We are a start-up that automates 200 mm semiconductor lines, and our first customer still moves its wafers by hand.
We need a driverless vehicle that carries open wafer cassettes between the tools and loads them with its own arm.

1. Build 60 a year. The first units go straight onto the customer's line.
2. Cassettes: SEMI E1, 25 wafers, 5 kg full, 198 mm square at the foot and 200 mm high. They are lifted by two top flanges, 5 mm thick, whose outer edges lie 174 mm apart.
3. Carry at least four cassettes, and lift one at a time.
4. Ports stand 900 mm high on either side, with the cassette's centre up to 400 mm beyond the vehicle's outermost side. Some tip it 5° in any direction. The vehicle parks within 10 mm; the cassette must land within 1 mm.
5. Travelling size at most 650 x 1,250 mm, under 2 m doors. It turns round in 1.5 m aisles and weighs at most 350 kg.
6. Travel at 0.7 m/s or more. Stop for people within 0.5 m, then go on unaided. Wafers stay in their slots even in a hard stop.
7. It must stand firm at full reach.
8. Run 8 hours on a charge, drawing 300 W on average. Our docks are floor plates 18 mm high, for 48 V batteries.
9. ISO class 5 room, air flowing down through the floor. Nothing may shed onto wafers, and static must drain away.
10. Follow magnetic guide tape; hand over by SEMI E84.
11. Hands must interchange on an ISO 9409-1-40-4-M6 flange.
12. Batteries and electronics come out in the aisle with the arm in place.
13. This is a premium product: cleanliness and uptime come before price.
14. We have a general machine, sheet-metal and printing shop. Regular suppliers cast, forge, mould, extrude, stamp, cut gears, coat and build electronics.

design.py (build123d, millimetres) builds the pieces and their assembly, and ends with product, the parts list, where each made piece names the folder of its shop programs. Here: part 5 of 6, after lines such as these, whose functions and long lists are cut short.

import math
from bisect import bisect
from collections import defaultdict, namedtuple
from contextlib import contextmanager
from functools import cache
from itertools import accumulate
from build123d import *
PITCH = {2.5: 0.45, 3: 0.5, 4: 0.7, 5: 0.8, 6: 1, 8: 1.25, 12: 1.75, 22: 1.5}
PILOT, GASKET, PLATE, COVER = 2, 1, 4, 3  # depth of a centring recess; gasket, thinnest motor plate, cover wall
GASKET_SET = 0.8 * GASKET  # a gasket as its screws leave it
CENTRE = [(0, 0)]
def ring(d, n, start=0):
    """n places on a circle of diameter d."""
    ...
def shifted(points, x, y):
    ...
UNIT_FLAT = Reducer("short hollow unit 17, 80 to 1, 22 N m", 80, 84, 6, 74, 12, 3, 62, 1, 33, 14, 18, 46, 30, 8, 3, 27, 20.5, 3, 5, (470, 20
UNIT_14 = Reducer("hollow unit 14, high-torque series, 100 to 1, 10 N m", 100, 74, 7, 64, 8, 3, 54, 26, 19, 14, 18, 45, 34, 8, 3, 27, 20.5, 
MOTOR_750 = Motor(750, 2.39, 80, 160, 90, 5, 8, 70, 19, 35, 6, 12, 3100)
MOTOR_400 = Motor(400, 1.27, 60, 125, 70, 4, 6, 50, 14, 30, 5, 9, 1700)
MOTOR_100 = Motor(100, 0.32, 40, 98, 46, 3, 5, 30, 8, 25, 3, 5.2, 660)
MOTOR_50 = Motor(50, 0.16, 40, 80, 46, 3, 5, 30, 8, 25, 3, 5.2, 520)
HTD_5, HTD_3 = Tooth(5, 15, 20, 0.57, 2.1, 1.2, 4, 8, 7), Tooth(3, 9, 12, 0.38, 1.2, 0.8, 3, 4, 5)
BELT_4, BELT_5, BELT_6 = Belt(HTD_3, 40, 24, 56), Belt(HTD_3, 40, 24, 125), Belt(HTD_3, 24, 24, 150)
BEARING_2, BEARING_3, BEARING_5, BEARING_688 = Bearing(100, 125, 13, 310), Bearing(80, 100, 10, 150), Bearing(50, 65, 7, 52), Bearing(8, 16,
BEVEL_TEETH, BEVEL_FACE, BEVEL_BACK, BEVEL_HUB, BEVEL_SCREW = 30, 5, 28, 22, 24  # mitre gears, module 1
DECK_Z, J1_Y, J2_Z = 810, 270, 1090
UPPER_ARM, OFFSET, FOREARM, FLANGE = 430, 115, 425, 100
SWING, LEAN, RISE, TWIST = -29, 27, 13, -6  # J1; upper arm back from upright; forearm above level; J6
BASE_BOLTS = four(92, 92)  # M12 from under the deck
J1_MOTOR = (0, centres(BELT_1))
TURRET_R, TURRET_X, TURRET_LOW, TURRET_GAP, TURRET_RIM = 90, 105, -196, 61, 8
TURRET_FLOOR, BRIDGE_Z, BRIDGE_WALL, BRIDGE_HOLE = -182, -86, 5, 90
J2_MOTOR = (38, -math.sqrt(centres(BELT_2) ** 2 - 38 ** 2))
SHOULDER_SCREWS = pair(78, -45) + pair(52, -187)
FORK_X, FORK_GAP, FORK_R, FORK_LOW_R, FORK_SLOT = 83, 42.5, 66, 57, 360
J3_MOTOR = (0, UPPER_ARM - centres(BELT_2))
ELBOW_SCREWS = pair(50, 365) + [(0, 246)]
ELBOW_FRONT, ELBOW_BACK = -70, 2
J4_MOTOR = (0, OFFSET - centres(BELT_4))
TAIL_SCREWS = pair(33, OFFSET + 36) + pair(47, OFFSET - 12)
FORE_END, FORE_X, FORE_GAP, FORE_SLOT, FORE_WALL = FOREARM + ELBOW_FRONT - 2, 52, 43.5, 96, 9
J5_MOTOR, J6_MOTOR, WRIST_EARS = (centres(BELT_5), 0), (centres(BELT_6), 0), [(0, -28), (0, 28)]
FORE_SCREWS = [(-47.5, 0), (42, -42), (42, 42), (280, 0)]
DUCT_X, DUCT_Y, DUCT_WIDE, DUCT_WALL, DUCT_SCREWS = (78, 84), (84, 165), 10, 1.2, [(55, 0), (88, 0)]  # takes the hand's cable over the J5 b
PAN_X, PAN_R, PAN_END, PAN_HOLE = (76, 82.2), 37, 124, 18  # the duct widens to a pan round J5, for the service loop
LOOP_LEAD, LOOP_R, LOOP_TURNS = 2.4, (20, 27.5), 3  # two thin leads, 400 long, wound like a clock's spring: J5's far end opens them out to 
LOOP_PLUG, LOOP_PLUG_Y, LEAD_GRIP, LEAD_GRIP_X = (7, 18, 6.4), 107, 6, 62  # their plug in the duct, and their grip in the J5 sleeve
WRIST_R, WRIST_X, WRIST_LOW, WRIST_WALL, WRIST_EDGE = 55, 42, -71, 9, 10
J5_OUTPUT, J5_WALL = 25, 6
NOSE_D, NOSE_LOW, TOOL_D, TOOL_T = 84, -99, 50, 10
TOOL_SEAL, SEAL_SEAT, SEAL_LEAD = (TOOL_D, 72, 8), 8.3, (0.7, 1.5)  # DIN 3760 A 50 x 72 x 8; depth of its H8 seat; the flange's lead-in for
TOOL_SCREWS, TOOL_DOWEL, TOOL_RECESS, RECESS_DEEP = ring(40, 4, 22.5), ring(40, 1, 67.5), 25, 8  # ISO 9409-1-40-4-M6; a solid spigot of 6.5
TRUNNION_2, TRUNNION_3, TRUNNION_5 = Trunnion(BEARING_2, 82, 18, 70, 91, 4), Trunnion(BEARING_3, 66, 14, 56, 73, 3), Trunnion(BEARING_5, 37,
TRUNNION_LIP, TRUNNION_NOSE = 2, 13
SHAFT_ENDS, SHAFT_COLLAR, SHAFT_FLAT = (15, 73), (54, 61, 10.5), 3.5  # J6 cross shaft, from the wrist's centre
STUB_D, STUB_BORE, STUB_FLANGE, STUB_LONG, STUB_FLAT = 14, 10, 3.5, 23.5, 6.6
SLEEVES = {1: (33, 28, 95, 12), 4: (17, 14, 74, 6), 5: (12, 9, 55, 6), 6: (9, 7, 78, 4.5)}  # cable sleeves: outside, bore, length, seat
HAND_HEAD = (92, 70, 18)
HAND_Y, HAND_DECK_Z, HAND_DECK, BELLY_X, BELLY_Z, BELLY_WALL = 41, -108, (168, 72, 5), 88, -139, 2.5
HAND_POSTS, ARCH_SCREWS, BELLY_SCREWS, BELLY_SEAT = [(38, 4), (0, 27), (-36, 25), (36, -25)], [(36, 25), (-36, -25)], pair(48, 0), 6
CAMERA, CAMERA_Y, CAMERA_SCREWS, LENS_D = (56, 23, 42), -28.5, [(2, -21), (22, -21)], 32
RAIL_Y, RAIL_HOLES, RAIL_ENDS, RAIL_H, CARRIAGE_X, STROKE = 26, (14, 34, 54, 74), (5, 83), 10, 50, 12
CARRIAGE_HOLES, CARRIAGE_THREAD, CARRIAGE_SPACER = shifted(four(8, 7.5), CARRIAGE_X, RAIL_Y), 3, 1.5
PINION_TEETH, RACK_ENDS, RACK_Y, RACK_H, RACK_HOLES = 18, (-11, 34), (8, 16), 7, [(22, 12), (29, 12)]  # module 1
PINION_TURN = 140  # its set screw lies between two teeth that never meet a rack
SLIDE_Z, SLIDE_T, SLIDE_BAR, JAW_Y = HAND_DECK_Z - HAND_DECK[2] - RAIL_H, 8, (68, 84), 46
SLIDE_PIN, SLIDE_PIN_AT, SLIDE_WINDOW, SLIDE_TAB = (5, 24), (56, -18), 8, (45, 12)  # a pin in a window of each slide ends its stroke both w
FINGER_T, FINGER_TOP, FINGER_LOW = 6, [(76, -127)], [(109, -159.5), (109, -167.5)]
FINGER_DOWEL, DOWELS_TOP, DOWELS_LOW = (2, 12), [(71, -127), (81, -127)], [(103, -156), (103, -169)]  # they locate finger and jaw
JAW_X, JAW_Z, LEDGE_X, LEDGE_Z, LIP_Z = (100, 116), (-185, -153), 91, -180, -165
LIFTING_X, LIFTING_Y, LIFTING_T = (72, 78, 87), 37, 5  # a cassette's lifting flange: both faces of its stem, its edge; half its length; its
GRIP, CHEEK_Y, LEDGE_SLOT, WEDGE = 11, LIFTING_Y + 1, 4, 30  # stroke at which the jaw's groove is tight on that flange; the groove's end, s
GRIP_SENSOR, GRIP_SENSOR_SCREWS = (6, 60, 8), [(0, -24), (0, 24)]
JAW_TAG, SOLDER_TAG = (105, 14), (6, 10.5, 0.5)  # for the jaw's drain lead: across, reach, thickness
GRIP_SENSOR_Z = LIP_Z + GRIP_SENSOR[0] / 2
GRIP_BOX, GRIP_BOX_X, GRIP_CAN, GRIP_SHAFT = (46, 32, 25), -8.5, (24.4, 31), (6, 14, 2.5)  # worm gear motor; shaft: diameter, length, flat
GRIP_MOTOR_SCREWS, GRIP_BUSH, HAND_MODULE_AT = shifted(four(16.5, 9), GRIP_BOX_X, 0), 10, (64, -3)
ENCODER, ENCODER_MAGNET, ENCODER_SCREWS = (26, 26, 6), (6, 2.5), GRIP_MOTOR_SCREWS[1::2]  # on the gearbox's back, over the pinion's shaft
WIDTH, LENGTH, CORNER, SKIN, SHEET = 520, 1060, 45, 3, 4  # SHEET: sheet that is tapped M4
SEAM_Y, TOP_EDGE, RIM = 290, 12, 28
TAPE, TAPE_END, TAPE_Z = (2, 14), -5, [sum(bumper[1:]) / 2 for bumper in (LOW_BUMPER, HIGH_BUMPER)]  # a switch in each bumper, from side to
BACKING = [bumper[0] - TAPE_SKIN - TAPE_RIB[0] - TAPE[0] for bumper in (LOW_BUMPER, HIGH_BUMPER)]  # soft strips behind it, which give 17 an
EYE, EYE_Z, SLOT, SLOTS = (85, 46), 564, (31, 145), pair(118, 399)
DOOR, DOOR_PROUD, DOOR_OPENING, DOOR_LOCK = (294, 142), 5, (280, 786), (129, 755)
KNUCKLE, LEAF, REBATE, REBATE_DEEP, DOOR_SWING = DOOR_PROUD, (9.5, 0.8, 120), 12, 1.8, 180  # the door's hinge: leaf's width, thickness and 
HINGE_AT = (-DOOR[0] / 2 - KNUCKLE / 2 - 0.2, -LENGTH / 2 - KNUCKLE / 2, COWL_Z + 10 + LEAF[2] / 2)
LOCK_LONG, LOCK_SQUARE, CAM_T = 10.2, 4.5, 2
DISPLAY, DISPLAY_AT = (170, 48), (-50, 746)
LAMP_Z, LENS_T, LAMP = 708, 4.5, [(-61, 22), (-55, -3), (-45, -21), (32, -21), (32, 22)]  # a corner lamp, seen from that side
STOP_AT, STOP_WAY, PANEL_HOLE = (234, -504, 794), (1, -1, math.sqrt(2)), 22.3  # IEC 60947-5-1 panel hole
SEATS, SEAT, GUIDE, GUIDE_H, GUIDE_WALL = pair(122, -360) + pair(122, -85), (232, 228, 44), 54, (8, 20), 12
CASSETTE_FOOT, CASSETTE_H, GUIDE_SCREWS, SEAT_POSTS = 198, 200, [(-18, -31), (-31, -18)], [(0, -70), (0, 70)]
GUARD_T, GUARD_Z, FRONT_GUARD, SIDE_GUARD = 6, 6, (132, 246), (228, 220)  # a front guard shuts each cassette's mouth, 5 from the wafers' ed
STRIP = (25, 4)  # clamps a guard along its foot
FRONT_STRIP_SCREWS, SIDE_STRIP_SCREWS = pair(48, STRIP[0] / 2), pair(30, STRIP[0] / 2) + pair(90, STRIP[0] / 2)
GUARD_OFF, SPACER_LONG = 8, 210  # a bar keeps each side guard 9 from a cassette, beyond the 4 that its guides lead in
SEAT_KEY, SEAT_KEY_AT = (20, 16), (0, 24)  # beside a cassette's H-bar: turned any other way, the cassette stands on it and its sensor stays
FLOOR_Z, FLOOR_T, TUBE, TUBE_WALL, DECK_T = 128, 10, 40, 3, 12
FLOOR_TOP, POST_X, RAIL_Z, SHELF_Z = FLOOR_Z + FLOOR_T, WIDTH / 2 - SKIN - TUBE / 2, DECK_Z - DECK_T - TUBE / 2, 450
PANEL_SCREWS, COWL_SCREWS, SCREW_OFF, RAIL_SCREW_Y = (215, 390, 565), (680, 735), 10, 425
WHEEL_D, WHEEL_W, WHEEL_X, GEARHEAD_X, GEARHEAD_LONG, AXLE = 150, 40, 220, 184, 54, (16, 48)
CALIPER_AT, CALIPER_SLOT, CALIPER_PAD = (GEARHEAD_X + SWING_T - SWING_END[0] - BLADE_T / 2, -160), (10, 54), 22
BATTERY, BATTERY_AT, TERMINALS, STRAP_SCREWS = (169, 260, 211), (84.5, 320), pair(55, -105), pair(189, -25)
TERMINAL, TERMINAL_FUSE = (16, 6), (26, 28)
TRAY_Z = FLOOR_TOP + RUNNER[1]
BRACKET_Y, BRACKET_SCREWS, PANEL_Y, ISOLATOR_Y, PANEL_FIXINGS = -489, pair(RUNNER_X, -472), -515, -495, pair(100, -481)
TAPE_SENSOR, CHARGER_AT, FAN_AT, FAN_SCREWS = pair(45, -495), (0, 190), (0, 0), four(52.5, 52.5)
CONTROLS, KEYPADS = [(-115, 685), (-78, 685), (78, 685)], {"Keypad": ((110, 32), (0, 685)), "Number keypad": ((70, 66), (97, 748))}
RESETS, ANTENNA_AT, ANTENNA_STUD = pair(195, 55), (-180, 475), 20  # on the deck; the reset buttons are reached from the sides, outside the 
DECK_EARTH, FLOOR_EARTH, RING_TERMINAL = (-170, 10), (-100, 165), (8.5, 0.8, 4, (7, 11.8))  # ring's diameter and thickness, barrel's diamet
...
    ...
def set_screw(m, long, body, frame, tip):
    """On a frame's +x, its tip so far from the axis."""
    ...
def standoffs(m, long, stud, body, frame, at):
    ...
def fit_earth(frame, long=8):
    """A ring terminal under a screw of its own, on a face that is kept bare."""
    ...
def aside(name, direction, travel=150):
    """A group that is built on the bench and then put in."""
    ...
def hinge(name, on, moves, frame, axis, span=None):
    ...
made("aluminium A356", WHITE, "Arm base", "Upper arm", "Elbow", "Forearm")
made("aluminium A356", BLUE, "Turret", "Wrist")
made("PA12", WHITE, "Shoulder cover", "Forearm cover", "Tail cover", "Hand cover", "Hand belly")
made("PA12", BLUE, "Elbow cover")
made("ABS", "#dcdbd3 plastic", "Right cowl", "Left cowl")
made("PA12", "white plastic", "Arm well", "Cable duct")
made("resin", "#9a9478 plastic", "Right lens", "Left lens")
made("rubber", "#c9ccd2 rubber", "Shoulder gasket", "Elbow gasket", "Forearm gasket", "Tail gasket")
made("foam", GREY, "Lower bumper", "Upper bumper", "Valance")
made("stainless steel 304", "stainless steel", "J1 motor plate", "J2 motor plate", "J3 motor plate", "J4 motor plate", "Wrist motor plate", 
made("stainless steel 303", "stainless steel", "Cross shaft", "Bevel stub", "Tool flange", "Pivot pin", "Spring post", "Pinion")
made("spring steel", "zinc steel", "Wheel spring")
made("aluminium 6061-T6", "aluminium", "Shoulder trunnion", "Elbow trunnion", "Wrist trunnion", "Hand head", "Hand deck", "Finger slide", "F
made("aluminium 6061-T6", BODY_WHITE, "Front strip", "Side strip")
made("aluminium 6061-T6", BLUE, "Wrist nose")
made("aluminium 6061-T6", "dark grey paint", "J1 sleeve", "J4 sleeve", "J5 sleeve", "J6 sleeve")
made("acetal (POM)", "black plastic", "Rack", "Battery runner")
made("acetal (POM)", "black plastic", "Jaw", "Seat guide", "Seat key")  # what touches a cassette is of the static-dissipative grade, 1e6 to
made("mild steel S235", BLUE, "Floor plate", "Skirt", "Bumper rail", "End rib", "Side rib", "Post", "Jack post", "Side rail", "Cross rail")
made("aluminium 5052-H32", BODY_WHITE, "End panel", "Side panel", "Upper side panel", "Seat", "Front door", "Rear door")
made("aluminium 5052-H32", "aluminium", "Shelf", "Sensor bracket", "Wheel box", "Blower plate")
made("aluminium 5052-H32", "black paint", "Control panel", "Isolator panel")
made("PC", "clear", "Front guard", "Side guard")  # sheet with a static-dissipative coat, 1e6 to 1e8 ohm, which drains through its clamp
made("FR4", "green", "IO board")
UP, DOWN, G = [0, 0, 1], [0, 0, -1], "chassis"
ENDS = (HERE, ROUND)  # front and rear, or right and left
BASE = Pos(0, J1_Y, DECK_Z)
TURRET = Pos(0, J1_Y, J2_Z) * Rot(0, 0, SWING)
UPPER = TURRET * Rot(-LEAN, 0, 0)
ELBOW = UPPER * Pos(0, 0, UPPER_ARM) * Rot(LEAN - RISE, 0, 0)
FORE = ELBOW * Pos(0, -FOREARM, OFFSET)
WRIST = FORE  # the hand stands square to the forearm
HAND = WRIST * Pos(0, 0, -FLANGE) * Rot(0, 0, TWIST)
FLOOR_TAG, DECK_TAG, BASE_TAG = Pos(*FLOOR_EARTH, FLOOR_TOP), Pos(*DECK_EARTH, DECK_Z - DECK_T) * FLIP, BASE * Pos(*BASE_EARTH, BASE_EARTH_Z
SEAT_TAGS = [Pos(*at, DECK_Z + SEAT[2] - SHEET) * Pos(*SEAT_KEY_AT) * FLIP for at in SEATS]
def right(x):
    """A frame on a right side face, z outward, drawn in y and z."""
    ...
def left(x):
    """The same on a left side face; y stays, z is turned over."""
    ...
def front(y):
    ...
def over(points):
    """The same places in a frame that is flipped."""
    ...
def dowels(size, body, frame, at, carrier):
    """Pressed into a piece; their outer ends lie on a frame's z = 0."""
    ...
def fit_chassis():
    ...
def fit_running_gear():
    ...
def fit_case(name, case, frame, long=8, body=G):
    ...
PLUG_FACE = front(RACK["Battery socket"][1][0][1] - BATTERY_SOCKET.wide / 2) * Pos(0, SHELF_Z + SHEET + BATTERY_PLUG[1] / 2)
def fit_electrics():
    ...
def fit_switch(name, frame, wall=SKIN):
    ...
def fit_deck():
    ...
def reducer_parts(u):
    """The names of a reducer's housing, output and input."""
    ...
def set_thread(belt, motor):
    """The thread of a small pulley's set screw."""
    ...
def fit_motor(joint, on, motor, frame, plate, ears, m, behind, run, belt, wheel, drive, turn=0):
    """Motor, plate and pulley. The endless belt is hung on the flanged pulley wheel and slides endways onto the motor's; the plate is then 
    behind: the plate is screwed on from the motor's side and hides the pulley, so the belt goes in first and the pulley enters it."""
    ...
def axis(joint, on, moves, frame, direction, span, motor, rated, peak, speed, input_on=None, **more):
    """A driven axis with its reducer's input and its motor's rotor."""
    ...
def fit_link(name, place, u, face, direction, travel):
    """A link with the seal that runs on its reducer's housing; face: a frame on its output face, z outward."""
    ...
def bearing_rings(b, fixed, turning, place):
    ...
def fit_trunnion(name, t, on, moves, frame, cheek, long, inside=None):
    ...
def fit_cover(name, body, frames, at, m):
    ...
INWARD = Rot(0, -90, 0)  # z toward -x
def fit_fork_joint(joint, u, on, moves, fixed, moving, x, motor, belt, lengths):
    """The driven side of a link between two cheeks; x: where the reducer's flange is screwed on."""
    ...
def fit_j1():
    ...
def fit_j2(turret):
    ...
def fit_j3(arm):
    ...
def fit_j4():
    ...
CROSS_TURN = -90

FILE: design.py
def fit_wrist(arm):
    u, motor = UNIT_FLAT, FORE * right(FORE_X) * Pos(*J5_MOTOR)
    wrist = fit_link("Wrist", WRIST, u, WRIST * right(J5_OUTPUT + PILOT), way(FORE, 0, -1, 0), 150)
    run, wheel = fit_fork_joint("J5", u, "forearm", "wrist", FORE, WRIST, FORE_X, motor, BELT_5, (8, 12))
    screws(u.out_m, 10, "wrist", WRIST * Pos(J5_OUTPUT - J5_WALL + 0.5, 0, 0) * INWARD, ring(u.out_pcd, u.out_n))
    sleeve = put("J5 sleeve", "wrist", WRIST * Pos(J5_OUTPUT - J5_WALL, 0, 0) * INWARD, travel=150, join=(wrist, "glue"))
    put(bought("Lead grip", f"split grommet for two leads of {LOOP_LEAD} mm, for a {SLEEVES[5][1]} mm bore", "silicone", "black rubber", 0.4), "wrist", WRIST * right(LEAD_GRIP_X), travel=30, join=(sleeve, "press"))
    drive = fit_motor("J5", "forearm", MOTOR_100, motor, "Wrist motor plate", WRIST_EARS, 3, False, run, BELT_5, wheel, "J5 input")
    axis("J5", "forearm", "wrist", WRIST, way(WRIST, 1, 0, 0), [CROSS_TURN - 120, CROSS_TURN + 120], drive, 22, 43, 150)
    duct = put("Cable duct", "forearm", FORE, way(FORE, 1, 0, 0))
    screws(3, 12, "forearm", FORE * right(FORE_X + 5), DUCT_SCREWS)
    put(bought("Loop plug", "keyed miniature in-line connector, plug and socket, 8 poles, 1.5 A", "PA6", "white plastic", 2), "forearm",
        FORE * right(PAN_X[0] + DUCT_WALL) * Pos(LOOP_PLUG_Y, 0) * Rot(0, 0, 90), travel=20, join=(duct, "glue"))

    u, down, spin = UNIT_14, way(WRIST, z=-1), Rot(0, 0, 180 / BEVEL_TEETH)
    for bore in (BEARING_688.bore, STUB_D):
        bought(f"Mitre gear bore {bore}", f"hardened mitre gear, module 1, {BEVEL_TEETH} teeth, bore {bore}", "steel C45", "blackened steel", 40,
               threads=[{"male": False, "d": 3, "pitch": PITCH[3], "from": [bore / 2, 0, BEVEL_SCREW], "to": [BEVEL_HUB / 2, 0, BEVEL_SCREW]}])
    frame, parts = WRIST * Pos(0, 0, WRIST_LOW) * FLIP * Rot(0, 0, 22.5), reducer_parts(u)
    with aside("J6 reducer", down):
        step(unit := [copy(parts[0], "wrist", frame), copy(parts[1], "hand", HAND * Pos(0, 0, FLANGE + WRIST_LOW) * FLIP), copy(parts[2], "J6 input", WRIST * spin * Pos(0, 0, WRIST_LOW) * FLIP)], way(WRIST))
        stub = WRIST * spin * Pos(0, 0, WRIST_LOW + u.low)
        put("Bevel stub", "J6 input", stub)
        screws(3, 8, "J6 input", stub * Pos(0, 0, STUB_FLANGE), ring(u.in_pcd, 6))
        upright = put(f"Mitre gear bore {STUB_D}", "J6 input", WRIST * spin * FLIP, way(WRIST))
        set_screw(3, 4, "J6 input", WRIST * spin * Pos(0, 0, -BEVEL_SCREW), STUB_FLAT)
    nose = WRIST * Pos(0, 0, WRIST_LOW - u.flange) * Rot(0, 0, 22.5)
    ring_copy = put("Wrist nose", "wrist", nose, down)
    screws(3, 20, "wrist", nose * Pos(0, 0, -6) * FLIP, ring(u.pcd, u.n))
    put(bought("Seal 50", "rotary shaft seal {} x {} x {}, type A, nbr".format(*TOOL_SEAL), "rubber", "black rubber", 37), "wrist",
        WRIST * Pos(0, 0, NOSE_LOW + SEAL_SEAT - TOOL_SEAL[2]), down, 30, (ring_copy, "press"))
    flange = put("Tool flange", "hand", HAND, down)
    screws(3, 12, "hand", HAND * Pos(0, 0, 3.5) * FLIP, ring(u.out_pcd, u.out_n))
    put("J6 sleeve", "hand", HAND * Pos(0, 0, RECESS_DEEP) * FLIP, travel=120, join=(flange, "glue"))
    across, b = WRIST * INWARD, BEARING_688

    def cross_shaft(pin):
        outer, inner = SHAFT_COLLAR[0] - b.wide, WRIST_X - TRUNNION_NOSE
        rings = [bearing_rings(b, "wrist", "cross shaft", across * Pos(0, 0, z)) for z in (outer, inner)]
        with aside("cross shaft", way(across), 80):  # each bearing is pressed on by its inner ring
            shaft = put("Cross shaft", "cross shaft", across)
            step(rings[0], way(across, z=-1), 50)
        step(rings[1], way(across, z=-1), 30)
        JOINS.extend(j for o, i in rings for j in ([o, pin, "glue"], [i, shaft, "press"]))
        put(bought("Shim", "shim ring 8 x 10.5 x 1", "steel", "steel", 0.3), "cross shaft", across * Pos(0, 0, BEVEL_BACK), way(across, z=-1), 30)
        gear = put(f"Mitre gear bore {b.bore}", "cross shaft", across, way(across, z=-1), 40)
        set_screw(3, 6, "cross shaft", across * Pos(0, 0, BEVEL_SCREW), SHAFT_FLAT)
        return gear

    gear = fit_trunnion("Wrist trunnion", TRUNNION_5, "forearm", "wrist", across * Pos(0, 0, WRIST_X), arm, 20, cross_shaft)
    x = SHAFT_COLLAR[1] + HTD_3.wide / 2
    bought("Cross shaft pulley", f"timing pulley HTD 3M, {BELT_6.driven} teeth, bore 8, keyway, two flanges", "aluminium", "aluminium", 11, threads=[set_thread(BELT_6, MOTOR_50)])
    wheel = put("Cross shaft pulley", "cross shaft", across * Pos(0, 0, x))
    set_screw(3, 6, "cross shaft", across * Pos(0, 0, x), SHAFT_FLAT)
    drive = fit_motor("J6", "forearm", MOTOR_50, FORE * left(FORE_X) * Pos(*J6_MOTOR), "Wrist motor plate", WRIST_EARS, 3, False, FORE * left(x), BELT_6, wheel, "cross shaft", CROSS_TURN)
    axis("J6", "wrist", "hand", WRIST, way(WRIST), [-180 - TWIST, 180 - TWIST], drive, 9, 28, 200, "forearm", **{"with": "J5"})
    hinge("cross shaft", "wrist", "cross shaft", WRIST, way(WRIST, 1, 0, 0))
    COUPLES.extend([{"follows": "J6 input", "drive": "J6", "ratio": -u.ratio, "between": [unit[2], unit[1]], "unit": True},
                    {"follows": "cross shaft", "drive": "J6 input", "ratio": -1, "between": [gear, upright]}])
    return flange


FINGERS, MODULE = ("right finger", "left finger"), HAND * Pos(*HAND_MODULE_AT, HAND_DECK_Z) * Rot(0, 0, 90)


def fit_hand(flange):
    H, deck, under = "hand", HAND * Pos(0, 0, HAND_DECK_Z), HAND * Pos(0, 0, HAND_DECK_Z - HAND_DECK[2])
    up, down = way(HAND), way(HAND, z=-1)
    below = lambda frame, z=0: frame * Pos(0, 0, z) * FLIP
    PIECES["Tool dowel"] = {"bought": "ISO2338 6x14"}
    put("Tool dowel", H, HAND * Pos(*TOOL_DOWEL[0], -7), down, 20, (flange, "press"))
    put("Hand head", H, HAND, down)
    screws(6, 20, H, below(HAND, 7 - HAND_HEAD[2]), over(TOOL_SCREWS))
    put("Hand cover", H, HAND, down, 160)
    screws(4, 10, H, below(HAND, -HAND_HEAD[2] - COVER), over(ARCH_SCREWS))
    standoffs(4, -HAND_DECK_Z - HAND_HEAD[2], 8, H, below(HAND, -HAND_HEAD[2]), over(HAND_POSTS))
    what = "self-locking worm gear motor 24 V, 30 rpm, 0.5 N m, gearbox 46 x 32, shaft 6 mm"
    bought("Grip motor", what, "steel and zinc", "steel", 147, threads=threads(3, GRIP_MOTOR_SCREWS, 0, -5) + threads(3, ENCODER_SCREWS, -GRIP_BOX[2], 5 - GRIP_BOX[2]))
    bought("Grip motor shaft", what, "steel C45", "steel", 8.6)
    bought("Hand module", "fieldbus module 24 V with a motor driver 1 A whose current is limited to 0.3 A, an encoder input, two sensor inputs, a camera port and two earth terminals", "PBT", "black plastic", 55)
    for name, material, finish, grams in (("Grip encoder", "PBT", "black plastic", 7), ("Encoder magnet", "neodymium", "steel", 0.5)):
        bought(name, "absolute magnetic angle encoder, 12 bit, 5 V, with its magnet", material, finish, grams)
    bought("Solder tag", "solder tag M3", "brass", "tin", 0.2)
    what = "profile rail and carriage miniature 9, long, 78 long, 2.55 kN"
    bought("Rail", what, "bearing steel", "ground steel", 29)
    bought("Carriage", what, "bearing steel", "ground steel", 26, threads=threads(3, CARRIAGE_HOLES, -RAIL_H, CARRIAGE_THREAD - RAIL_H))
    bought("Spacer", "spacer ring 3.2 x 6 x 1.5", "stainless steel", "stainless steel", 0.2)
    bought("Camera", "camera for port marks with ring light, 24 V 3 W", "aluminium", "black paint", 90, threads=threads(3, CAMERA_SCREWS, 0, 6))
    bought("Camera lens", "camera for port marks with ring light, 24 V 3 W", "glass", "#b07c1c plastic", 15)
    bought("Grip sensor", "flat photoelectric sensor 24 V, side view, with background suppression, set to 13 mm", "PBT", "white plastic", 4, threads=threads(3, GRIP_SENSOR_SCREWS, 0, 5))
    gear, clock = HAND * Pos(0, 0, SLIDE_Z), Rot(0, 0, PINION_TURN)
    with aside("gripper", down, 160):
        dowels(SLIDE_PIN, H, below(deck, -SLIDE_PIN[1]), over(turned([SLIDE_PIN_AT])), put("Hand deck", H, under))
        pins = BODIES[H][-2:]
        step(motor := [copy("Grip motor", H, below(deck)), copy("Grip motor shaft", "pinion", below(deck * clock))], up)
        buttons(3, 8, H, below(under), GRIP_MOTOR_SCREWS)
        back = deck * Pos(0, 0, GRIP_BOX[2])
        put("Encoder magnet", "pinion", back, travel=10, join=(motor[1], "glue"))
        put("Grip encoder", H, back, travel=10)
        screws(3, 10, H, back * Pos(0, 0, ENCODER[2]), ENCODER_SCREWS)
        fit_case("Hand module", HAND_MODULE, MODULE, 6, H)
        for name, end in zip(FINGERS, ENDS):
            step([copy("Rail", H, under * end), carriage := copy("Carriage", name, under * end)], down)
            for places, shift in ((RAIL_HOLES[:2], 10), (RAIL_HOLES[2:], -21)):  # the carriage is slid off each pair of screws
                screws(3, 8, H, below(under * end, -3), over([(x, RAIL_Y) for x in places]))
                STEPS[-1][-1]["aside"] = {carriage: way(HAND * end, shift, 0, 0)}
        step([copy("Camera", H, deck), copy("Camera lens", H, deck * front(CAMERA_Y - CAMERA[1] / 2) * Pos(0, CAMERA[2] / 2))], up)
        screws(3, 10, H, below(under), over(CAMERA_SCREWS))
        pinion = put("Pinion", "pinion", gear * clock, down)
        set_screw(3, 5, "pinion", gear * clock * Pos(0, 0, RACK_H / 2), GRIP_SHAFT[2])
        for name, end, pin in zip(FINGERS, ENDS, pins):
            side = HAND * end
            with aside(name, down):
                slide = put("Finger slide", name, side)
                rack = put("Rack", name, gear * end)
                screws(3, 14, name, below(gear * end, -SLIDE_T), over(RACK_HOLES))
            step([copy("Spacer", name, below(gear * end, -SLIDE_T) * Pos(*p)) for p in over(CARRIAGE_HOLES)], down, 5)  # the screws mustn't bottom in the carriage
            buttons(3, 12, name, below(gear * end, -SLIDE_T - CARRIAGE_SPACER), over(CARRIAGE_HOLES))
            JOINTS.append({"name": name, "type": "slide", "on": H, "moves": name, "at": point(gear), "axis": way(side, -1, 0, 0), "range": [0, STROKE]})
            STOPS.extend({"joint": name, "at": at, "between": [slide, pin]} for at in (0, STROKE))
            COUPLES.append({"follows": name, "drive": "grip", "ratio": math.radians(PINION_TEETH / 2), "between": [rack, pinion]})
    screws(4, 12, H, below(under), over(HAND_POSTS))
    put("Hand belly", H, HAND, down)
    screws(3, 10, H, below(under, -BELLY_SEAT), BELLY_SCREWS)
    for name, end in zip(FINGERS, ENDS):
        side = HAND * end
        faces = [(side * front(-JAW_Y - FINGER_T), lambda p: p), (side * Pos(0, JAW_Y + FINGER_T, 0) * Rot(-90, 0, 0), over)]
        for k, ((face, seen), y) in enumerate(zip(faces, (-JAW_Y, JAW_Y + FINGER_T))):
            with aside(f"{name}'s plate {k + 1}", way(face), 40):
                dowels(FINGER_DOWEL, name, face, seen(DOWELS_TOP + DOWELS_LOW), put("Finger", name, side * front(y)))
            buttons(3, 12, name, face, seen(FINGER_TOP))
            if k == 0:
                with aside(f"{name}'s jaw", way(side, 0, 1, 0), 40):
                    put("Jaw", name, side)
                    put("Grip sensor", name, side * Pos(JAW_X[0], 0, GRIP_SENSOR_Z) * INWARD)
                    buttons(3, 20, name, side * right(JAW_X[1]), [(v, GRIP_SENSOR_Z) for _, v in GRIP_SENSOR_SCREWS])
                    put("Solder tag", name, side * Pos(*JAW_TAG, JAW_Z[1]), travel=10)
                    buttons(3, 6, name, side * Pos(0, 0, JAW_Z[1] + SOLDER_TAG[2]), [JAW_TAG])
            buttons(3, 12, name, face, seen(FINGER_LOW))
    hinge("grip", H, "pinion", gear, up, [0, math.degrees(2 * STROKE / PINION_TEETH)])
    DRIVES.append({"joint": "grip", "by": motor, "rated": 0.5, "peak": 1, "speed": 180})  # its worm keeps the jaws shut without power; the driver's current limit sets the peak


def fit_arm_covers():
    fit_cover("Shoulder", "turret", [TURRET * end * right(TURRET_X) for end in ENDS], SHOULDER_SCREWS, 4)
    fit_cover("Elbow", "upper arm", [UPPER * end * right(FORK_X) for end in ENDS], ELBOW_SCREWS, 4)
    fit_cover("Forearm", "forearm", [FORE * right(FORE_X), FORE * left(FORE_X)], FORE_SCREWS, 3)
    put("Tail gasket", "elbow", ELBOW * front(ELBOW_BACK + GASKET), way(ELBOW, 0, 1, 0), 220)
    put("Tail cover", "elbow", ELBOW * Pos(0, GASKET_SET, 0), way(ELBOW, 0, 1, 0), 220)
    screws(3, 12, "elbow", ELBOW * Pos(0, ELBOW_BACK + GASKET_SET + 5, 0) * Rot(-90, 0, 0), [(x, -z) for x, z in TAIL_SCREWS])


def fit_door(name, end, cowl):
    """Hinged on the left cowl; a quarter-turn lock catches behind the right one."""
    door, lock, ahead, back = name.lower(), f"{name.lower()} lock", way(end, 0, -1, 0), way(end, 0, 1, 0)
    pin, face = end * Pos(HINGE_AT), end * front(-LENGTH / 2 - DOOR_PROUD) * Pos(*DOOR_LOCK)
    for part in ("Fixed hinge leaf", "Moving hinge leaf"):
        bought(part, "miniature continuous hinge 19 x 120, one leaf cranked, for bonding", "stainless steel", "stainless steel", 8)
    what = "quarter-turn cam lock M12 x 1, with key and detents"
    bought("Lock body", what, "stainless steel", "stainless steel", 6, threads=threads(12, CENTRE, 0, -10, True, 1))
    bought("Lock plug", what, "stainless steel", "stainless steel", 4, threads=threads(3, CENTRE, -LOCK_LONG - CAM_T + 0.1, -5.1))
    bought("Lock cam", "cranked cam 18 for a cam lock", "stainless steel", "stainless steel", 5)
    with aside(door, ahead):
        leaf = put(name, door, end)
        step(leaves := [copy("Fixed hinge leaf", G, pin), copy("Moving hinge leaf", door, pin)], back, 20)
        step(unit := [copy("Lock body", door, face), copy("Lock plug", lock, face)], ahead, 20)
        put("Panel nut", door, face * Pos(0, 0, -DOOR_PROUD) * FLIP, travel=20)
        cam = put("Lock cam", lock, face, back, 20)
        buttons(3, 6, lock, face * Pos(0, 0, -LOCK_LONG - CAM_T) * FLIP, CENTRE)
    JOINS.extend([[leaves[0], cowl, "glue"], [leaves[1], leaf, "glue"]])
    hinge(door, G, door, pin, DOWN, [0, DOOR_SWING])
    JOINTS[-1].update(after={lock: 90}, holds_by=[cam, cowl.replace("Left", "Right")])
    hinge(lock, door, lock, face, back, [0, 90])
    JOINTS[-1].update(holds_by=unit)
    STOPS.append({"joint": door, "at": DOOR_SWING, "between": [leaf, cowl]})

def fit_body(wraps):
    bought("Panel nut", "panel nut M12 x 1", "brass", "steel", 4, threads=threads(12, CENTRE, 0, 4, pitch=1))
    bought("Corner lamp", "self-adhesive LED lamp 24 V 1 W, amber", "PC", "orange plastic", 6)
    layers = [("Backing strip", "Tape switch", "Lower bumper"), ("Upper backing strip", "Upper tape switch", "Upper bumper")]
    for (foam, tape, _), thick in zip(layers, BACKING):
        long = 5 * round((WIDTH + LENGTH + 2 * TAPE_END + (math.pi - 4) * CORNER + math.pi * thick) / 5)
        bought(foam, f"soft self-adhesive foam strip {thick} x {TAPE[1]}, {long} long", "foam", "black rubber", 2 * thick)
        bought(tape, f"bumper tape switch {long} x {TAPE[1]}, four-wire, 24 V", "PVC", "black rubber", 60)
    for end, carriers in zip(ENDS, wraps):
        for (foam, tape, bumper), carrier, z in zip(layers, carriers, TAPE_Z):
            ahead, level = way(end, 0, -1, 0), end * Pos(0, 0, z)
            put(tape, G, level, ahead, 600, (put(foam, G, level, ahead, 600, (carrier, "glue")), "glue"))
            put(bumper, G, end, ahead, 600, (carrier, "glue"))
    for end, door in zip(ENDS, ("Front door", "Rear door")):  # every panel goes on after the bumpers, and so comes off past them
        ahead, outward = way(end, 0, -1, 0), way(end, 1, 0, 0)
        sides = [(end * right(WIDTH / 2), lambda p: p), (end * left(WIDTH / 2), lambda p: [(y, -z) for y, z in p])]
        with aside(f"{door.split()[0].lower()} end panel", ahead, 300):
            panel = put("End panel", G, end)
            put("Valance", G, end, ahead, join=(panel, "glue"))
        for (face, seen), name, sign in zip(sides[::-1], ("Left", "Right"), (-1, 1)):
            buttons(5, 16, G, face, seen([(-SEAM_Y - SCREW_OFF, z) for z in PANEL_SCREWS]))
            with aside(f"{name.lower()} cowl at the {door.split()[0].lower()}", way(face), 300):
                cowl = put(f"{name} cowl", G, end)
                lens = put(f"{name} lens", G, end, way(end, -sign, 1, -CORNER_FACE.z_dir.Z * math.sqrt(2)), 150, (cowl, "glue"))
                put("Corner lamp", G, end * Pos(sign * LAMP_AT[0], LENS_T - LENGTH / 2, LAMP_AT[1]) * Rot(-90, 0, 0), join=(lens, "glue"))
                fit_switch("Stop button", end * Plane((sign * STOP_AT[0], *STOP_AT[1:]), z_dir=(sign * STOP_WAY[0], *STOP_WAY[1:])).location)
            buttons(5, 16, G, face, seen(CORNER_SCREWS))
            if name == "Left":
                fit_door(door, end, cowl)
        for name, at in (("Side panel", SIDE_SCREWS), ("Upper side panel", UPPER_SCREWS)):
            put(name, G, end, outward)
            buttons(5, 16, G, sides[0][0], at)


PICK, LIFT, PORT_TURN = 2, 210, -70


def fit_seats():
    bought("Presence sensor", "cassette presence sensor M12, 24 V", "brass", "black plastic", 25, threads=threads(12, CENTRE, 0, -30, True, 1))
    bought("Cassette", "wafer cassette for 25 wafers of 200 mm, SEMI E1", "carbon-filled PEEK", "#15181a plastic", 620, prop=True)
    for k, (x, y) in enumerate(SEATS):
        foot = Pos(x, y, DECK_Z)
        top, guides = foot * Pos(0, 0, SEAT[2]), []
        standoffs(4, SEAT[2] - SHEET, 8, G, foot, SEAT_POSTS)
        with aside(f"seat {k + 1}", UP):
            put("Seat", G, foot)
            put("Presence sensor", G, top)
            put("Panel nut", G, top * Pos(0, 0, -SHEET) * FLIP)
            put("Seat key", G, top * Pos(*SEAT_KEY_AT))
            fit_earth(SEAT_TAGS[k], 12)
            for guide in GUIDES:
                guides.append(put("Seat guide", G, foot * guide))
                screws(4, 8, G, foot * guide * Pos(0, 0, GUIDE_H[0] - 4.5), GUIDE_SCREWS)
            face = foot * ENDS[x < 0] * right(SEAT[0] / 2) * Pos(0, GUARD_Z)
            put("Guard spacer", G, face)
            for name, frame, long, at in (("Side", face * Pos(0, 0, GUARD_OFF), 25, SIDE_STRIP_SCREWS), ("Front", foot * front(-SEAT[1] / 2) * Pos(0, GUARD_Z), 16, FRONT_STRIP_SCREWS)):
                put(f"{name} guard", G, frame)
                put(f"{name} strip", G, frame * Pos(0, 0, GUARD_T))
                buttons(4, long, G, frame * Pos(0, 0, GUARD_T + STRIP[1]), at)
        buttons(4, 10, G, top, SEAT_POSTS)
        if k >= 2:
            cassette = put("Cassette", "cassette" if k == PICK else G, top * Pos(0, 0, GUIDE_H[0]) * ROUND, travel=30)
            JOINS.extend([cassette, guide, "rests"] for guide in guides if k != PICK)
    JOINTS.append({"name": "cassette", "type": "turn-slide", "on": G, "moves": "cassette", "at": point(BASE), "axis": UP, "comes_out": True,
                   "range": {"slide": [0, LIFT], "turn": [PORT_TURN, 0]}, "after": {"cassette.slide": LIFT},
                   "holds_by": ["Cassette-1", "Jaw-1"]})
    STOPS.append({"joint": "cassette.slide", "at": 0, "between": ["Cassette-1", f"Seat guide-{4 * PICK + 1}"]})


ARM_PLUG_Z = SHELF_Z + SHEET + ARM_SOCKET.high - ARM_PLUG[2]


def fit_all():
    wraps = fit_chassis()
    fit_running_gear()
    fit_electrics()
    fit_deck()
    (x, y), plug = HARNESS_AT, copy("Arm plug", G, Pos(*HARNESS_AT, ARM_PLUG_Z))  # it hangs on the harness, and goes down through deck and well ahead of the arm
    STEPS[-1].append({"put": [plug], "path": [[0, 0, WELL_Z + 10 - ARM_PLUG_Z], [-x, J1_Y - y, 0], [0, 0, 200]]})
    with aside("arm", UP, 200):
        fit_j3(fit_j2(fit_j1()))
        fit_hand(fit_wrist(fit_j4()))
        fit_arm_covers()
    for end in ENDS:
        screws(12, 30, G, BASE * end * Pos(0, 0, -DECK_T) * FLIP, BASE_BOLTS[1::2])
        then(way(end, 300, 0, 0), 75)
    bought("Harness seal", f"split cable grommet with a soft core, for a {HARNESS_WAY} mm hole", "rubber", "black rubber", 12)
    put("Harness seal", G, Pos(*HARNESS_AT, WELL_Z) * FLIP, travel=20, join=("Arm well-1", "press"))
    fit_body(wraps)
    fit_seats()
    lay_cables()


def copies(name, shape):
    return [place * shape for place in PLACES[name]]


# ================================================================ cables
LOOM_Z = 625  # the vehicle's cables run at this height, above the rack
BEND = 3.25  # bend radius, in diameters
# the arm's cables: diameter, and place in the J1 sleeve and the arm's plug
HARNESS = {"J2": (8, 4, -8.5), "J3": (7, -4, -9), "J4": (5, -10, -4.5), "J5": (4.5, 10.5, -4.5), "J6": (4.5, -3.5, -3), "hand": (4, 2.5, -2.5)}
J1_CABLE, EARTH_CABLE = (7, 0, 6), (3.5, 8, 5)  # they leave the others under the deck
FORE_BUNDLE = dict(zip(("J5", "J6", "hand"), ring(6, 3, 90)))  # their places in the J4 sleeve


def course(d, *legs):
    """Bodies, points and directions along a cable. Each leg is a body, a frame and the corners that the cable takes in that frame."""
    spots = [(body, (frame * Pos(*p)).position) for body, frame, *corners in legs for p in corners]
    ways = [(b - a).normalized() for (_, a), (_, b) in zip(spots, spots[1:])]
    through = [(*spots[0], ways[0])]
    for (body, p), before, after in zip(spots[1:], ways, ways[1:]):
        back = BEND * d * math.tan(math.radians(before.get_angle(after)) / 2)
        through += [(body, p - before * back, before), (body, p + after * back, after)] if back > 0.3 else [(body, p, after)]
    return through + [(*spots[-1], ways[-1])]


def lay(d, through, finish="black rubber"):
    CABLES.append({"d": d, "finish": finish, "through": [[body, [round(v, 2) for v in p], [round(v, 4) for v in w]] for body, p, w in through]})


def cable(d, *legs, finish="black rubber"):
    lay(d, course(d, *legs), finish)


def sockets(name, k=0):
    """The sockets on top of a unit on the shelf or the floor; each takes one lead."""
    (case, spots), z = (RACK[name], SHELF_Z + SHEET) if name in RACK else (BAY[name], FLOOR_TOP)
    return [(x, y, z + case.high - SOCKET[2]) for x, y in shifted(socket_places(case), *spots[k])]


PLUS, MINUS, EARTH, BUS, SAFE, BRAKE, MOTOR = range(DRIVE.columns)  # a drive's first row of sockets
OUT = DRIVE.columns  # the second row passes them on; beside the motor's socket lies the caliper's
RED, BLACK, YELLOW, GREEN = "red rubber", "black rubber", "yellow rubber", "green rubber"


def overhead(start, *corners, end=HERE, level=LOOM_Z):
    """A leg that rises from a socket, runs level, and comes down or up to corners that are given for one end of the vehicle."""
    corners = [point(end, *p) for p in corners]
    return G, HERE, start, (*start[:2], level), (*corners[0][:2], level), *corners


def below_shelf(k, shift, target):
    """The corners from one of the shelf's ways down to a place over a target."""
    x, y = shifted([SHELF_WAYS[k]], *shift)[0]
    return (x, y, 380), (*target[:2], 270), target


def chain(d, drives, socket, finish):
    """Short links from each drive to the next."""
    for a, b in zip(drives, drives[1:]):
        cable(d, overhead(a[OUT + socket], b[socket], level=605), finish=finish)


def lay_power(drives, converter, contactors):
    z = TRAY_Z + SKIN + BATTERY[2] + TERMINAL[1]
    inner, outer, y = BATTERY_AT[0] - TERMINALS[1][0], BATTERY_AT[0] + TERMINALS[1][0], TERMINALS[1][1] - BATTERY_AT[1]
    _, back, high = point(PLUG_FACE, z=BATTERY_PLUG[2])
    for end in ENDS:  # on each tray: two blocks in series, and the leads to its plug
        cable(8, (G, end, (-inner, y, z), (-inner, y, z + 40), (inner, y, z + 40), (inner, y, z)))
        for sign, start, finish in ((-1, z, BLACK), (1, z + TERMINAL_FUSE[1] - TERMINAL[1] + 0.5, RED)):
            cable(8, (G, end, (sign * outer, y, start), (sign * outer, y, high), (sign * 10, y + 30, high), (sign * 10, back, high)), finish=finish)
    (minus, middle), (pack, link) = (sockets("Battery socket", k) for k in range(2))
    main, small, charge, fused, bar, booster = map(sockets, ("Main fuse", "Control fuse", "Charge fuse", "Drive fuses", "Minus bar", "Step-up converter"))
    live, switched = (sockets("Plus block", k) for k in range(2))  # before the battery switch, and behind it
    (x, z), y = BATTERY_SWITCH, ISOLATOR_Y + 32
    cable(8, overhead(middle, link, level=545))
    cable(8, overhead(minus, bar[5], level=520))
    for start, side, level in ((live[1], 12, 590), (switched[2], -12, LOOM_Z)):
        cable(8, overhead(start, (x + side, y, z - 25), end=ROUND, level=level), finish=RED)
    for d, a, b, level in ((8, pack, main[0], 530), (8, main[1], live[0], 515), (8, switched[0], contactors[1][0], 560), (8, contactors[1][1], contactors[0][0], 560),
                           (8, contactors[0][1], fused[2], 575), (7, switched[1], small[0], 590), (4, small[1], next(converter), 530),
                           (7, live[2], charge[0], 560), (5, charge[1], contactors[2][0], 545)):
        cable(d, overhead(a, b, level=level), finish=RED)
    cable(4, overhead(bar[0], next(converter), level=590))
    for k, drive in enumerate(drives[:2]):  # each wheel drive has its own fuse and leads
        cable(5, overhead(fused[k], drive[PLUS], level=615), finish=RED)
        cable(5, overhead(bar[2 - k], drive[MINUS], level=615))
    for pole, start, side, finish in ((PLUS, fused[3], -1, RED), (MINUS, bar[4], 1, BLACK)):  # the arm's six are fed through the step-up converter
        cable(7, overhead(start, *below_shelf(1, (-4.5, 4.5 * side), booster[pole + 2])), finish=finish)
        cable(4, overhead(drives[2][pole], *below_shelf(1, (4, 6 * side), booster[pole]), level=615), finish=finish)
        chain(4, drives[2:], pole, finish)
    head, (wx, wy) = CHARGER.long / 2, CHARGE_WAY
    for start, side, level, finish in ((contactors[2][1], 1, 570, RED), (bar[3], -1, 600, BLACK)):
        cable(7, overhead(start, *below_shelf(2, (4.5 * side, 5), (wx, wy + 5 * side, 80)), (head, wy + 5 * side, 80), level=level), finish=finish)
    for drive, side, sign in zip(drives, ("right", "left"), (1, -1)):
        x, y, z = sign * WHEEL_WAY[0], WHEEL_WAY[1], FLOOR_Z - CALIPER.high / 2
        cable(11, overhead(drive[MOTOR], *below_shelf(0, (-3 * sign, -6.5 * sign), (x, y, WHEEL_D / 2))), (f"{side} swing arm", HERE, (x, -MOTOR_400.side / 2, WHEEL_D / 2)))
        caliper = [(x, CALIPER_AT[1], z), (sign * (CALIPER_AT[0] - CALIPER.long / 2), CALIPER_AT[1], z)]
        cable(3, overhead(drive[OUT + MOTOR], *below_shelf(0, (9 * sign, 0), (x, y - 9, z)), *caliper, level=600), finish=YELLOW)


def barrel(tag, ahead=0):
    """Where a lead leaves a ring terminal, or a place so far on."""
    return point(tag, RING_TERMINAL[3][1] + ahead, 0, RING_TERMINAL[2] / 2)


def lay_earth(drives, bar):
    """The earth bar stands on the bare shelf. From it: the step-up converter, the arm's drives, the chassis, the deck and the seats."""
    d = EARTH_CABLE[0]
    cable(d, overhead(next(bar), *below_shelf(1, (-10.5, 0), sockets("Step-up converter")[4]), level=600), finish=GREEN)
    cable(d, overhead(next(bar), drives[2][EARTH], level=620), finish=GREEN)
    chain(d, drives[2:], EARTH, GREEN)
    cable(d, overhead(next(bar), *below_shelf(1, (2, 0), barrel(FLOOR_TAG, 20)), barrel(FLOOR_TAG), level=572), finish=GREEN)
    cable(d, overhead(next(bar), barrel(DECK_TAG, 20), barrel(DECK_TAG)), finish=GREEN)
    for (x, y), tag in zip(SEATS, SEAT_TAGS):
        corner = barrel(tag, 10)
        cable(2, overhead(next(bar), (x, y + 3, DECK_Z + 6), (*corner[:2], DECK_Z + 16), corner, barrel(tag)), finish=GREEN)


def lay_safety(drives, contactors, fuses, relay):
    """The safety controller's outputs, the resets and the insulation monitor; and the brake release unit, with a core to the brake terminal of each drive."""
    for group in (drives[:2], drives[2:]):
        cable(4, overhead(next(relay), group[0][SAFE], level=632), finish=YELLOW)
        chain(4, group, SAFE, YELLOW)
    cable(4, overhead(next(relay), drives[0][BRAKE], level=632), finish=YELLOW)
    chain(4, drives, BRAKE, YELLOW)
    for contactor in contactors:
        cable(3, overhead(next(relay), contactor[2], level=595))
    for spot in RESETS:
        cable(3, overhead(next(relay), (*spot, DECK_Z - 40)), finish=YELLOW)
    cable(3, overhead(next(relay), *below_shelf(1, (-1, 11), sockets("Step-up converter")[5]), level=590), finish=YELLOW)
    supply, switch, brakes = sockets("Brake release unit")
    cable(3, overhead(next(fuses), *below_shelf(2, (-7, -4), supply), level=540))
    cable(4, overhead((*RELEASE_AT, DECK_Z), *below_shelf(2, (0, -7), switch)), finish=YELLOW)
    cable(4, overhead(drives[-1][OUT + BRAKE], *below_shelf(2, (7, -4), brakes), level=600), finish=YELLOW)


def lay_signals(drives, converter, computer, fuses, relay):
    top, (modem, coax) = SHELF_Z + SHEET + 10 + BOARD[2], sockets("Radio")
    supply, bus, *plugs = [(BOARD_AT[0] + x, BOARD_AT[1] + y, top) for x, y in (BOARD_SUPPLY, BOARD_BUS, *PLUGS)]
    inputs, outputs = iter(plugs[:10]), iter(plugs[10:])
    for a, b in ((converter, next(fuses)), (fuses, supply), (fuses, next(computer)), (fuses, next(relay)), (fuses, next(relay)),
                 (computer, bus), (computer, drives[0][BUS]), (computer, next(relay)), (computer, modem)):
        cable(4, overhead(next(a), b, level=600))
    chain(4, drives, BUS, "grey rubber")
    cable(5, overhead(coax, (*ANTENNA_AT, DECK_Z - ANTENNA_STUD)))
    cable(3, overhead(next(fuses), (-30, WELL_Y[0] - POST_LONG - SHEET - BLOWER[2] / 2, BLOWER_Z - BLOWER[1] / 2)))
    y, skin, (low, high) = BRACKET_Y - 22, -LENGTH / 2, TAPE_Z
    for end in ENDS:
        for (x, z), half in ((0, EYE_Z), SCANNER.wide / 2), *((slot, BEAM_SENSOR.long / 2) for slot in SLOTS):
            cable(4, overhead(next(relay), (x - 10, y, z + half), end=end), finish=YELLOW)  # supply and both safety outputs
            cable(3, overhead(next(inputs), (x + 10, y, z + half), end=end))  # warning field
        cable(3, overhead(next(computer), (80, y, 522), (20, y, 522), (20, y, SPEAKER_Z + SPEAKER.wide / 2), end=end))
        cable(4, overhead(next(computer), (-75, y, 250), (-6, y + 8, 180), (-6, y + 8, FLOOR_Z - 80), end=end))  # guide tape sensor
        cable(3, overhead(next(relay), (-85, y, 250), (0, y, 170), (0, y, low), (0, skin - BACKING[0], low), end=end), finish=YELLOW)
        bumper = next(relay)
        cable(3, (G, HERE, bumper, (*bumper[:2], high)), (G, end, (0, y + 40, high), (0, skin - BACKING[1], high)), finish=YELLOW)
        for sign in (-1, 1):
            cable(3, overhead(next(outputs), (sign * LAMP_AT[0], y + 20, LAMP_AT[1]), (sign * LAMP_AT[0], skin + LENS_T + 6, LAMP_AT[1]), end=end))
            back = [Vector(STOP_AT) - Vector(STOP_WAY).normalized() * deep for deep in (75, 47)]
            cable(4, overhead(next(relay), *[(sign * p.X, p.Y, p.Z) for p in back], end=end), finish=YELLOW)
    y = PANEL_Y + 65
    for (x, z), deep in ((DISPLAY_AT, 7), *((at, 0) for _, at in KEYPADS.values()), *((at, 40) for at in CONTROLS)):
        cable(3, overhead(next(computer), (x, y, z), (x, PANEL_Y + deep, z)))
    x, z = REAR_KEY
    cable(4, overhead(next(converter), (x, ISOLATOR_Y + 65, z), (x, ISOLATOR_Y + 40, z), end=ROUND))
    for x, y in SEATS:
        cable(4, overhead(next(inputs), (x, y, DECK_Z + SEAT[2] - 30)))
    for x, y in LINKS:
        cable(3, overhead(next(computer), (x, y - 36, DECK_Z + 11), (x, y - LINK.wide / 2, DECK_Z + 11)))
    x, y = SHELF_WAYS[1]
    cable(3, overhead(next(outputs), (x + 8, y, FLOOR_TOP + 12), (x + 8, FAN_AT[1] + 60, FLOOR_TOP + 12)))


def arm_legs(name):
    """The way of one cable from the J1 sleeve to its motor, or to the plug of the service loop."""
    d, u, v = HARNESS[name]
    legs = [("turret", TURRET, (u, v, TURRET_FLOOR - 10), (u, v, TURRET_FLOOR + d), (u, v - 36, -135))]
    if name == "J2":
        return legs + [("turret", TURRET, (-50, -50, -118), (-112, -30, -130), (-112, *J2_MOTOR), (TURRET_X - MOTOR_750.long, *J2_MOTOR))]
    v += 5
    legs += [("turret", TURRET, (-118 + u, v - 36, -135), (-118 + u, v, -u), (-85, v, -u)), ("upper arm", UPPER, (-u, v, -u), (-10 - u, v - 20, 170))]
    if name == "J3":
        return legs + [("upper arm", UPPER, (0, 0, 225), (0, 0, J3_MOTOR[1] - MOTOR_400.side / 2))]
    u, v = FORE_BUNDLE.get(name, (0, -7))
    top = UPPER * Pos(0, 0, UPPER_ARM)
    legs += [("upper arm", UPPER, (u - 32, v - 22, 240), (u - 90, v - 20, 300)), ("upper arm", top, (u - 90, v, -u), (-68, v, -u)),
             ("elbow", ELBOW, (u / 2 - 14, v, -u), (u - 24, v - 16, 45), (u - 24, v - 15, 84), (u - 31, v - 13, OFFSET - v), (u - 31, 14, OFFSET + v))]
    if name == "J4":
        return legs + [("elbow", ELBOW, (-28, 50, OFFSET + 12), (0, 72, OFFSET + 12), (0, 72, J4_MOTOR[1] + MOTOR_100.side / 2))]
    legs += [("elbow", ELBOW, (u - 37, 62, OFFSET + v + 8), (u, 62, OFFSET + v + 8), (u, 22, OFFSET + v), (u, 0, OFFSET + v)),
             ("forearm", FORE, (u, FORE_END - 14, v), (u, FORE_END - 45, v))]
    side = MOTOR_100.side / 2
    if name == "J6":
        return legs + [("forearm", FORE, (u, J6_MOTOR[0] + side, v))]
    if name == "J5":
        return legs + [("forearm", FORE, (-5, 225, 38), (-10, J5_MOTOR[0], 38), (-10, J5_MOTOR[0], side))]
    x = DUCT_X[0] + DUCT_WALL + d / 2 + 0.2
    return legs + [("forearm", FORE, (30, 250, 0), (60, 222, 0), (x, DUCT_Y[1] + 15, 0), (x, LOOP_PLUG_Y + LOOP_PLUG[1] / 2, 0))]


def lay_loop(side, socket):
    """One of the two leads from the plug in the duct to the hand's module. It winds inward in the pan, and J5 only opens or closes that spiral;
    from the grip it runs still to the wrist's centre, and a loose turn in the hand takes up J6."""
    d, (inner, outer), neck = LOOP_LEAD, LOOP_R, DUCT_Y[0]
    bend, off = BEND * d, side * (d / 2 + 0.1)
    x = PAN_X[0] + DUCT_WALL + d + 0.3 - off
    hook = math.sqrt(inner * (inner - 2 * bend))  # a tight arc leads from the spiral to a radius, so far from the axis
    start, last = math.acos(outer / neck), -math.atan2(bend, hook)

    def on_circle(body, r, a, y=0, z=0):
        return body, Vector(point(FORE, x, y + r * math.cos(a), z + r * math.sin(a))), Vector(way(FORE, 0, -math.sin(a), math.cos(a)))

    count = 8 * LOOP_TURNS
    spiral = [on_circle("forearm" if k < count / 2 else "wrist", outer + (inner - outer) * k / count, start + (math.tau * LOOP_TURNS + last - start) * k / count) for k in range(1, count + 1)]
    entry = course(d, ("forearm", FORE, (x, LOOP_PLUG_Y - LOOP_PLUG[1] / 2, 0), (x, neck, 0), (x, outer * math.cos(start), outer * math.sin(start))))
    turn = [(0, off, -40 - off), (-27, off, -42 - off), (-27, -27, -46 - off), (27, -27, -52 - off), (27, 14, -56 - off)]
    rest = course(d, ("wrist", WRIST, (x, hook, 0), (x, off, 0), (24, off, 0), (0, off, 0)), ("hand", HAND, (0, off, 0), *turn, (*socket[:2], socket[2] + 28 - off), socket))
    lay(d, entry + spiral + [on_circle("wrist", bend, (last + math.pi / 2) / 2, hook, -bend)] + rest[1 - (side < 0):])


def lay_hand():
    z = HAND_DECK_Z + HAND_MODULE.high - SOCKET[2]
    camera, motor, supply, encoder, left_sensor, data, left_drain, right_sensor, right_drain = [(HAND_MODULE_AT[0] + v, HAND_MODULE_AT[1] + u, z) for u, v in socket_places(HAND_MODULE)]
    lay_loop(1, supply)
    lay_loop(-1, data)
    z, can, back = HAND_DECK_Z + 36, GRIP_BOX_X - (GRIP_BOX[0] + GRIP_CAN[1]) / 2, HAND_DECK_Z + GRIP_BOX[2]
    cable(3, ("hand", HAND, motor, (*motor[:2], z), (can, 0, z), (can, 0, HAND_DECK_Z + (GRIP_BOX[2] + GRIP_CAN[0]) / 2)))
    cable(3, ("hand", HAND, camera, (*camera[:2], z), (CAMERA[0] / 2, CAMERA_Y + CAMERA[1] / 2 - 2, z)))
    cable(2, ("hand", HAND, encoder, (*encoder[:2], z + 5), (-7, -5, z + 5), (-7, -5, back + ENCODER[2])))
    for name, sign, starts in zip(FINGERS, (1, -1), ((right_sensor, right_drain), (left_sensor, left_drain))):
        x = sign * (JAW_X[0] - GRIP_SENSOR[2] / 2)
        for start, d, y, lane, end, finish in zip(starts, (2, 1.5), (0, sign * JAW_TAG[1]), (-9, -13), (GRIP_SENSOR_Z + GRIP_SENSOR[0] / 2, JAW_Z[1] + SOLDER_TAG[2]), (BLACK, GREEN)):
            across = [(54, lane, z), (-70, lane, z)] * (sign < 0)
            cable(d, ("hand", HAND, start, (*start[:2], z), *across, (x, y, z - 12), (x, y, BELLY_Z + 7)), (name, HAND, (x, y, JAW_Z[1] + 2), (x, y, end)), finish=finish)


def lay_arm(drives, sources):
    """Ten leads meet in the arm's socket; from its plug the harness rises through the well in a slack bow, which takes up J1."""
    z, motors = SHELF_Z + SHEET + ARM_SOCKET.high - SOCKET[2], {"J1": J1_CABLE, **HARNESS}
    leads = sources + [(d, drive[MOTOR], BLACK) for (d, _, _), drive in zip(motors.values(), drives)][::-1]
    for (d, source, finish), spot in zip(leads, shifted(ARM_LEADS, *HARNESS_AT)):
        cable(d, overhead(source, (*spot, z)), finish=finish)
    foot = Pos(*HARNESS_AT) * Rot(0, 0, SWING)
    for name, (d, u, v) in {**motors, "earth": EARTH_CABLE}.items():
        rise = (G, foot, (u, v, ARM_PLUG_Z + ARM_PLUG[1]), (u, v, WELL_Z + 40))
        if name == "J1":
            y = J1_Y + J1_MOTOR[1] - 0.44 * MOTOR_400.side
            cable(d, rise, (G, HERE, (0, y - 40, WELL_Z + 40), (0, y, WELL_Z + 40)))
        elif name == "earth":
            corner = barrel(BASE_TAG, 13)
            cable(d, rise, (G, HERE, (*corner[:2], WELL_Z + 40), corner, barrel(BASE_TAG)), finish=GREEN)
        else:
            cable(d, rise, (G, TURRET, (u, v, DECK_Z - 40 - J2_Z)), *arm_legs(name))


def lay_cables():
    """The ties that gather them into looms, their lugs, and the plugs at motors and units aren't drawn"""
    drives = [sockets(name, k) for name in ("Servo drive", "Arm drive") for k in range(len(RACK[name][1]))]
    contactors = [sockets("Contactor", k) for k in range(3)]
    converter, computer, fuses, relay, earth = (iter(sockets(name)) for name in ("DC converter", "Vehicle computer", "Fuse block", "Safety relay", "Earth bar"))
    lay_power(drives, converter, contactors)
    lay_earth(drives, earth)
    lay_signals(drives, converter, computer, fuses, relay)
    lay_safety(drives, contactors, fuses, relay)
    lay_arm(drives[2:], [(4, next(computer), BLACK), (4, next(fuses), BLACK), (4, next(relay), BLACK), (EARTH_CABLE[0], next(earth), GREEN)])
    lay_hand()


def over_seat(lift):
    """The joints that hold the hand level, so far above its grip on the cassette."""
    x, y = SEATS[PICK][0], SEATS[PICK][1] - J1_Y
    out, up = math.hypot(x, y), DECK_Z + SEAT[2] + GUIDE_H[0] + CASSETTE_H - LIFTING_T - LEDGE_Z + FLANGE - J2_Z + lift
    far, fore = math.hypot(out, up), math.hypot(FOREARM, OFFSET)
    upper = math.atan2(up, out) + math.acos((UPPER_ARM ** 2 + far ** 2 - fore ** 2) / (2 * UPPER_ARM * far))
    rise = math.degrees(math.atan2(up - UPPER_ARM * math.sin(upper), out - UPPER_ARM * math.cos(upper)) - math.atan2(OFFSET, FOREARM))
    heading, j2 = math.degrees(math.atan2(x, -y)), LEAN + 90 - math.degrees(upper)
    return {"J1": heading - SWING, "J2": j2, "J3": RISE - j2 - rise, "J4": 0, "J5": rise, "J6": -heading - TWIST}


SHOW = [{"move": {"roll": 400, "J4": 25, "J6": -45}, "seconds": 1.3},
        {"move": over_seat(60), "seconds": 1.1},
        {"move": over_seat(0), "seconds": 0.4},
        {"move": {"grip": math.degrees(2 * GRIP / PINION_TEETH)}, "seconds": 0.5},
        *({"move": {**over_seat(z), "cassette.slide": z}, "seconds": 0.06, "steady": True} for z in range(10, LIFT + 1, 10)),
        {"move": {"J1": over_seat(LIFT)["J1"] + PORT_TURN, "cassette.turn": PORT_TURN}, "seconds": 1.6}]


if __name__ == "__main__":
    fit_all()
    assembly = Compound(children=[
        *copies("Floor plate", make_floor_plate()),  # Floor plate
        *copies("Post", make_post()),  # Post
        *copies("Jack post", make_jack_post()),  # Jack post
        *copies("Cross rail", make_cross_rail()),  # Cross rail
        *copies("Side rail", make_side_rail()),  # Side rail
        *copies("Skirt", make_skirt()),  # Skirt
        *copies("Bumper rail", make_bumper_rail()),  # Bumper rail
        *copies("End rib", make_end_rib()),  # End rib
        *copies("Side rib", make_side_rib()),  # Side rib
        *copies("Spring post", make_spring_post()),  # Spring post
        *copies("Wheel spring", make_wheel_spring()),  # Wheel spring
        *copies("Swing arm", make_swing_arm()),  # Swing arm
        *copies("Left swing arm", make_left_swing_arm()),  # Left swing arm

        *copies("Lock blade", make_lock_blade()),  # Lock blade
        *copies("Pivot fork", make_pivot_fork()),  # Pivot fork
        *copies("Pivot pin", make_pivot_pin()),  # Pivot pin
        *copies("Wheel box", make_wheel_box()),  # Wheel box
        *copies("Battery runner", make_battery_runner()),  # Battery runner
